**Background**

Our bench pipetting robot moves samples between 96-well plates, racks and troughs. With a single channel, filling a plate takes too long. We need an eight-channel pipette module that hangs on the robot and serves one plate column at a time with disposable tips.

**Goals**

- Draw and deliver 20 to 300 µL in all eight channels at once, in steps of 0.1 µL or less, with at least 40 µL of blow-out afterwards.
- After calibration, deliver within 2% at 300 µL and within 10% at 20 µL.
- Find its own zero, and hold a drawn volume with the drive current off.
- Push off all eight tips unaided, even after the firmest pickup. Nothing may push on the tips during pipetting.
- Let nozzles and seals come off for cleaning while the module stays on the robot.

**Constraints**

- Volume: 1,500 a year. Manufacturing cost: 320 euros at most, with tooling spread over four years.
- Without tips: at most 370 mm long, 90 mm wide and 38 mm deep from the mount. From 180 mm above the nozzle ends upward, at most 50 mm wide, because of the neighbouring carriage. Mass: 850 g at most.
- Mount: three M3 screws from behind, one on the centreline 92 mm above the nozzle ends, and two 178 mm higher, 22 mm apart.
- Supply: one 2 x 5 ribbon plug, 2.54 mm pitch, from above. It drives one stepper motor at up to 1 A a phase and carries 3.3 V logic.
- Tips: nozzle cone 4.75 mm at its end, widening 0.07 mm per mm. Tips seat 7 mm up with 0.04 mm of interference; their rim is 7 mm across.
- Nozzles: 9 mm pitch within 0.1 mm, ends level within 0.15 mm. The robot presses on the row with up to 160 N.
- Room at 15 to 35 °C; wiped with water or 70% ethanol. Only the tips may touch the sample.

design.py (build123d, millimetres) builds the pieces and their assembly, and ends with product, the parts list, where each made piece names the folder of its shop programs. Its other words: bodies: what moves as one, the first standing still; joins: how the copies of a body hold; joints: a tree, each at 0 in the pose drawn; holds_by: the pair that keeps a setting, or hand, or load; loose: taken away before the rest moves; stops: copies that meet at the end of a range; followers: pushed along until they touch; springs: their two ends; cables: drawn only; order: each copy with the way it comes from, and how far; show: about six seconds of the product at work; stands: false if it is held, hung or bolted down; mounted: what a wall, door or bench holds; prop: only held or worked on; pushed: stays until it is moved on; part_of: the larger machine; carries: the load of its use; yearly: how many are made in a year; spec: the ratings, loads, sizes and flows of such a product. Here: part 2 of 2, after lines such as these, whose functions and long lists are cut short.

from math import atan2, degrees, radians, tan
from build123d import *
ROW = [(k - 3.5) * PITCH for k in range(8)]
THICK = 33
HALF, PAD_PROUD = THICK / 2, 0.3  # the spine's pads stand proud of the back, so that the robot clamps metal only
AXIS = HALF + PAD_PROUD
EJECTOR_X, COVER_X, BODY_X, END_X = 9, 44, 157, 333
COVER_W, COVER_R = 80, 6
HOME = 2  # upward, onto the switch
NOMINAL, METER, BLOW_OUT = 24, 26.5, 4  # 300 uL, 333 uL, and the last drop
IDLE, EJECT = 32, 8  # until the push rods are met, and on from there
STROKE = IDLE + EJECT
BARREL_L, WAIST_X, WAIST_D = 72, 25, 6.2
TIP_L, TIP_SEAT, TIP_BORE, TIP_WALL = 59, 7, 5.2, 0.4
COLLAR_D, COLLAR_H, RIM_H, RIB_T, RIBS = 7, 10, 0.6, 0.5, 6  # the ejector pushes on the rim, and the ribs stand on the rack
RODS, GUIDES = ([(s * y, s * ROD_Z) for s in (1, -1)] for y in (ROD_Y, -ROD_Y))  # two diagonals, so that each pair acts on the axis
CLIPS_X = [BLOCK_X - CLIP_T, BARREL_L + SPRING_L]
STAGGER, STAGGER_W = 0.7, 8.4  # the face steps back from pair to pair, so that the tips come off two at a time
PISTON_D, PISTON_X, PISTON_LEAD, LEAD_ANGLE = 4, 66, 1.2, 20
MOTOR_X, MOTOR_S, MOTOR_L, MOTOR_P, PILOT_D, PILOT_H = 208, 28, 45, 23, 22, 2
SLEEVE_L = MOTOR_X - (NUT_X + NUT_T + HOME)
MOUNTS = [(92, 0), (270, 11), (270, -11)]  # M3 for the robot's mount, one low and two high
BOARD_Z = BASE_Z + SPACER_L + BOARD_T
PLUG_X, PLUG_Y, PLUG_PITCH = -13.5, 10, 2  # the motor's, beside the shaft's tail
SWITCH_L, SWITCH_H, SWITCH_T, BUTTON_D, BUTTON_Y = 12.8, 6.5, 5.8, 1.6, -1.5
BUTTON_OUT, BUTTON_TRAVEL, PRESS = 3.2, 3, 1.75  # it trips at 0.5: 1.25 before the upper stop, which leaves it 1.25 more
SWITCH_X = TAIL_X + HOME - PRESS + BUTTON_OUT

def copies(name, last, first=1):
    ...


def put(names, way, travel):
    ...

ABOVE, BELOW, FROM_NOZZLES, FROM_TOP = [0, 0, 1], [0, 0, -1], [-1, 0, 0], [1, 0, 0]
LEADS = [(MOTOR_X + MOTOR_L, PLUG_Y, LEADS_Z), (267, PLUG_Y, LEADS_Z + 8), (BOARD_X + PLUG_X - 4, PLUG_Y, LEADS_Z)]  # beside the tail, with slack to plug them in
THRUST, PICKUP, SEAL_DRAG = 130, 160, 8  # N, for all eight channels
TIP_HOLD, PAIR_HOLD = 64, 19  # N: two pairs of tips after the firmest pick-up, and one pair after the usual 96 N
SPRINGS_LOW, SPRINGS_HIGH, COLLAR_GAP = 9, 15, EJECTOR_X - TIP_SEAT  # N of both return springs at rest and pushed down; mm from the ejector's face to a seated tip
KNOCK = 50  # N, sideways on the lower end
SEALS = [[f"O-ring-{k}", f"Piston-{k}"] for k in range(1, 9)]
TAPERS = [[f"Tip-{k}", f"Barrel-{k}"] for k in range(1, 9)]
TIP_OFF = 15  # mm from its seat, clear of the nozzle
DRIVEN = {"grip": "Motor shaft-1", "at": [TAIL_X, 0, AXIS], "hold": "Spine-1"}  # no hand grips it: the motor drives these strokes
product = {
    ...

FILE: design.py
    "joints": [
        {"name": "plunger", "type": "slide", "on": "frame", "moves": "plunger", "at": [MOTOR_X - SLEEVE_L, 0, AXIS], "axis": [-1, 0, 0],
         "range": [-HOME, STROKE], "holds_by": ["Motor-1", "Motor shaft-1"]},
        {"name": "ejector", "type": "slide", "on": "frame", "moves": "ejector", "at": [BARREL_L, 0, AXIS], "axis": [-1, 0, 0], "range": [0, EJECT]},
        {"name": "button", "type": "slide", "on": "frame", "moves": "button", "at": [SWITCH_X, 0, AXIS + BOARD_Z + SWITCH_T / 2], "axis": [1, 0, 0], "range": [0, BUTTON_TRAVEL]},
        *[{"name": f"tip {k}", "type": "slide", "on": "frame", "moves": f"tip {k}", "at": [TIP_SEAT, y, AXIS], "axis": [-1, 0, 0],
           "range": [0, TIP_OFF], "loose": True, "holds_by": TAPERS[k - 1]} for k, y in enumerate(ROW, 1)],
    ],
    "stops": [
        {"joint": "plunger", "at": -HOME, "between": ["Jam nut-1", "Motor-1"]},
        {"joint": "plunger", "at": STROKE, "between": ["Carrier-1", "Seal wall-1"]},
        {"joint": "ejector", "at": 0, "between": ["Clip-1", "Barrel block-1"]},
    ],
    "followers": [
        {"joint": "ejector", "between": ["Push rod-1", "Carrier-1"], "toward": -1},
        {"joint": "button", "between": ["Switch button-1", "Motor shaft-1"], "toward": -1},
        *[{"joint": f"tip {k}", "between": [f"Tip-{k}", "Ejector-1"], "pushed": True} for k in range(1, 9)],
    ],
    "springs": [{"copy": f"Return spring-{k}", "from": ["frame", [BARREL_L, y, AXIS + z]], "to": ["ejector", [CLIPS_X[1], y, AXIS + z]]}
                for k, (y, z) in enumerate(RODS, 1)],
    "cables": [{"d": 1, "finish": f"{colour} plastic", "through": [["frame", [x, y + (k - 1.5) * PLUG_PITCH, z], FROM_TOP] for x, y, z in LEADS]}
               for k, colour in enumerate(["red", "blue", "green", "black"])],
    "carries": [{"on": copies("Barrel", 8), "newtons": PICKUP, "way": FROM_TOP}],
    "order": [
        {"put": ["Spine-1"]},
        {"group": "motor", "steps": [
            {"put": ["Motor-1", "Motor shaft-1"]}, put(["Motor block-1"], FROM_NOZZLES, 75), put(copies("Motor screw", 4), FROM_NOZZLES, 25),
            put(["Jam nut-1"], FROM_NOZZLES, 15), put(["Drive plate-1"], FROM_NOZZLES, 10)]},  # the plate is spun on, set level and locked
        put(["@motor"], ABOVE, 20),
        put(copies("Foot screw", 2), BELOW, 15),
        {"group": "head", "steps": [
            {"put": ["Seal wall-1"]}, put(copies("Guide rod", 2), FROM_TOP, 20),
            {"group": "plunger", "steps": [
                {"put": ["Carrier-1"]}, put(copies("Carrier insert", 2), FROM_TOP, 10), put(copies("Head ring", 8), FROM_NOZZLES, 20),
                {"group": "pistons", "steps": [{"put": ["Keeper-1"]}, put(copies("Piston", 8), BELOW, 10)]},
                put(["@pistons"], FROM_NOZZLES, 20), put(copies("Keeper screw", 4), FROM_NOZZLES, 80)]},
            put(["@plunger"], FROM_TOP, 85)]},
        {"put": ["@head"], "path": [[-5, 0, 0], [0, 0, 35]]},
        put(copies("Wall screw", 2), ABOVE, 30),  # with the wall held against the spine's shoulder
        put(copies("Drive washer", 2), FROM_TOP, 15),
        put(copies("Drive screw", 2), FROM_TOP, 15),  # tightened at mid-stroke, when the rods have placed the carrier
        {"group": "barrels", "steps": [
            {"put": ["Barrel block-1"]}, put(copies("Comb pillar", 2), FROM_NOZZLES, 10), put(copies("Pillar screw", 2), FROM_TOP, 25),
            put(["Cushion-1"], FROM_TOP, 10), put(copies("Barrel", 8), FROM_TOP, 80),
            put(copies("Back-up ring", 8), FROM_TOP, 10), put(copies("O-ring", 8), FROM_TOP, 10),
            put(copies("Push rod", 2), FROM_NOZZLES, 105), put(copies("Return spring", 2), FROM_TOP, 35),
            put(["Clip-1", "Clip-3"], ABOVE, 15), put(["Clip-2", "Clip-4"], BELOW, 15)]},
        put(["@barrels"], FROM_NOZZLES, 45),
        put(copies("Block screw", 4), FROM_NOZZLES, 85),
        put(["Comb-1"], FROM_NOZZLES, 20),
        put(copies("Comb screw", 2), FROM_NOZZLES, 15),  # tightened when the barrels have placed the comb
        put(["Ejector-1"], FROM_NOZZLES, 60),
        put(copies("Ejector screw", 2), FROM_NOZZLES, 25),
        put(copies("Board spacer", 3), ABOVE, 30),
        {"group": "board", "steps": [{"put": ["Board-1"]}, put(["Home switch-1", "Switch button-1"], ABOVE, 10),
                                     put(["Ribbon header-1"], ABOVE, 10), put(["Motor socket-1"], ABOVE, 10)]},
        {"put": ["@board"], "path": [[16, 0, 0], [0, 0, 25]]},
        put(copies("Board screw", 3), ABOVE, 30),  # then the motor is plugged in, and the module is run without its housing
        put(["Body-1"], BELOW, 35),
        put(copies("Lid spacer", 4), ABOVE, 25),
        {"group": "lid", "steps": [{"put": ["Body lid-1"]}, put(copies("Post insert", 4), BELOW, 10)]},
        put(["@lid"], ABOVE, 30),
        put(copies("Housing screw", 4), BELOW, 30),
        put(["Cover back-1"], BELOW, 25),
        put(copies("Spine screw", 2), BELOW, 15),
        {"group": "front", "steps": [{"put": ["Cover front-1"]}, put(copies("Post insert", 8, 5), BELOW, 15)]},
        put(["@front"], ABOVE, 25),
        put(copies("Housing screw", 8, 5), BELOW, 30),
        put(copies("Tip", 8), FROM_NOZZLES, TIP_OFF),  # in use, from the rack
    ],
    "show": [
        {"move": {"plunger": METER}, "seconds": 0.8},
        {"move": {"plunger": METER - NOMINAL}, "seconds": 1},
        {"move": {"plunger": METER + BLOW_OUT}, "seconds": 1},
        {"move": {"plunger": IDLE + COLLAR_GAP}, "seconds": 0.3},
        *[{"move": {"plunger": IDLE + COLLAR_GAP + k * STAGGER, f"tip {k}": off, f"tip {9 - k}": off}, "seconds": 0.2}
          for k in range(1, 5) for off in (STAGGER, TIP_OFF)],  # each pair is pushed loose, and drops
        {"move": {"plunger": STROKE}, "seconds": 0.3},
        {"move": {"plunger": METER}, "seconds": 0.6},
        {"move": {"plunger": -HOME}, "seconds": 0.8},
    ],
    "spec": {
        "size": [END_X, COVER_W, THICK + PAD_PROUD], "grams": 760, "watts": 7.5,
        "mates": [["Barrel-1", "tip cone 200"], ["Barrel-1", "pitch 9"], ["Spine-1", "M3"]],
        "wetted": ["Barrel-1", "Piston-1", "O-ring-1"], "meets": ["water", "ethanol"], "range_c": [15, 35],  # by vapour or mishap: the sample stays in the tips
        "work": [{"drive": "plunger", "by": "motor", "out": "ejector", "travel": EJECT, "newtons": TIP_HOLD, "rated": THRUST}],
        "loads": [{"on": "Ejector-1", "newtons": TIP_HOLD, "way": FROM_TOP, "at": [EJECTOR_X, 0, AXIS]}, {"joint": "plunger", "newtons": THRUST},
                  *[{"on": "Ejector-1", "newtons": KNOCK, "way": way, "at": [EJECTOR_X, 0, AXIS]} for way in (ABOVE, BELOW)]],
        "flows": [{"of": "air", "bar": 0.1, "in": [1, ROW[0], AXIS], "out": [PISTON_X - 2, ROW[0], AXIS], "bore": 2}],
        "acts": [
            {"act": "lift", "mate": "robot mount", "grip": "Body-1", "at": [BODY_X + 30, 0, AXIS], "by": ["weight"], "curve": [[0, 7.5], [100, 7.5]], "source": "worked"},
            {"act": "tighten a mounting screw", "mate": "M3 x 6 screw", "grip": "Spine-1", "at": [*MOUNTS[0], 0], "hold": "Body-1", "by": ["thread and seat of the robot's screw"],
             "curve": [[0, 5], [2430, 10], [2520, 500]], "source": "usual for M3: seven turns, 0.5 N m"},
            {"act": "plug the ribbon", "mate": "2 x 5 ribbon socket", "grip": "Board-1", "at": [END_X, 0, AXIS], "hold": "Body-1", "by": ["ten bought contacts"],
             "curve": [[0, 0], [2, 15], [5.5, 10], [6, 30]], "source": "worked"},
            {"act": "tip on", "joint": "tip 1", "from": TIP_SEAT, "to": 0, "grip": "Tip-1", "at": [TIP_SEAT - COLLAR_H / 2, ROW[0], AXIS], "hold": "Spine-1", "by": TAPERS[:1],
             "curve": [[TIP_SEAT, 0], [0.6, 0], [0, 12]], "source": "worked: 12 N a channel, 96 N for the row"},
            {"act": "draw 300 uL", "joint": "plunger", "from": METER, "to": METER - NOMINAL, **DRIVEN, "by": SEALS,
             "curve": [[METER, 1.3 * SEAL_DRAG], [METER - 0.5, SEAL_DRAG], [METER - NOMINAL, SEAL_DRAG]], "source": "worked"},
            {"act": "deliver and blow out", "joint": "plunger", "from": METER - NOMINAL, "to": METER + BLOW_OUT, **DRIVEN, "by": SEALS,
             "curve": [[METER - NOMINAL, 1.3 * SEAL_DRAG], [METER - NOMINAL + 0.5, SEAL_DRAG], [METER + BLOW_OUT, SEAL_DRAG]], "source": "worked"},
            {"act": "tip eject", "joint": "plunger", "from": METER + BLOW_OUT, "to": STROKE, **DRIVEN, "by": [*SEALS, *copies("Return spring", 2), *TAPERS],
             "curve": [[METER + BLOW_OUT, SEAL_DRAG], [IDLE, SEAL_DRAG], [IDLE + 0.1, SEAL_DRAG + SPRINGS_LOW],
                       *[[IDLE + COLLAR_GAP + k * STAGGER + rise, SEAL_DRAG + (SPRINGS_LOW + SPRINGS_HIGH) / 2 + hold]
                         for k in range(4) for rise, hold in [(0, 0), (0.1, PAIR_HOLD), (0.6, 0)]],
                       [STROKE, SEAL_DRAG + SPRINGS_HIGH]], "source": "worked"},
        ],
    },
}
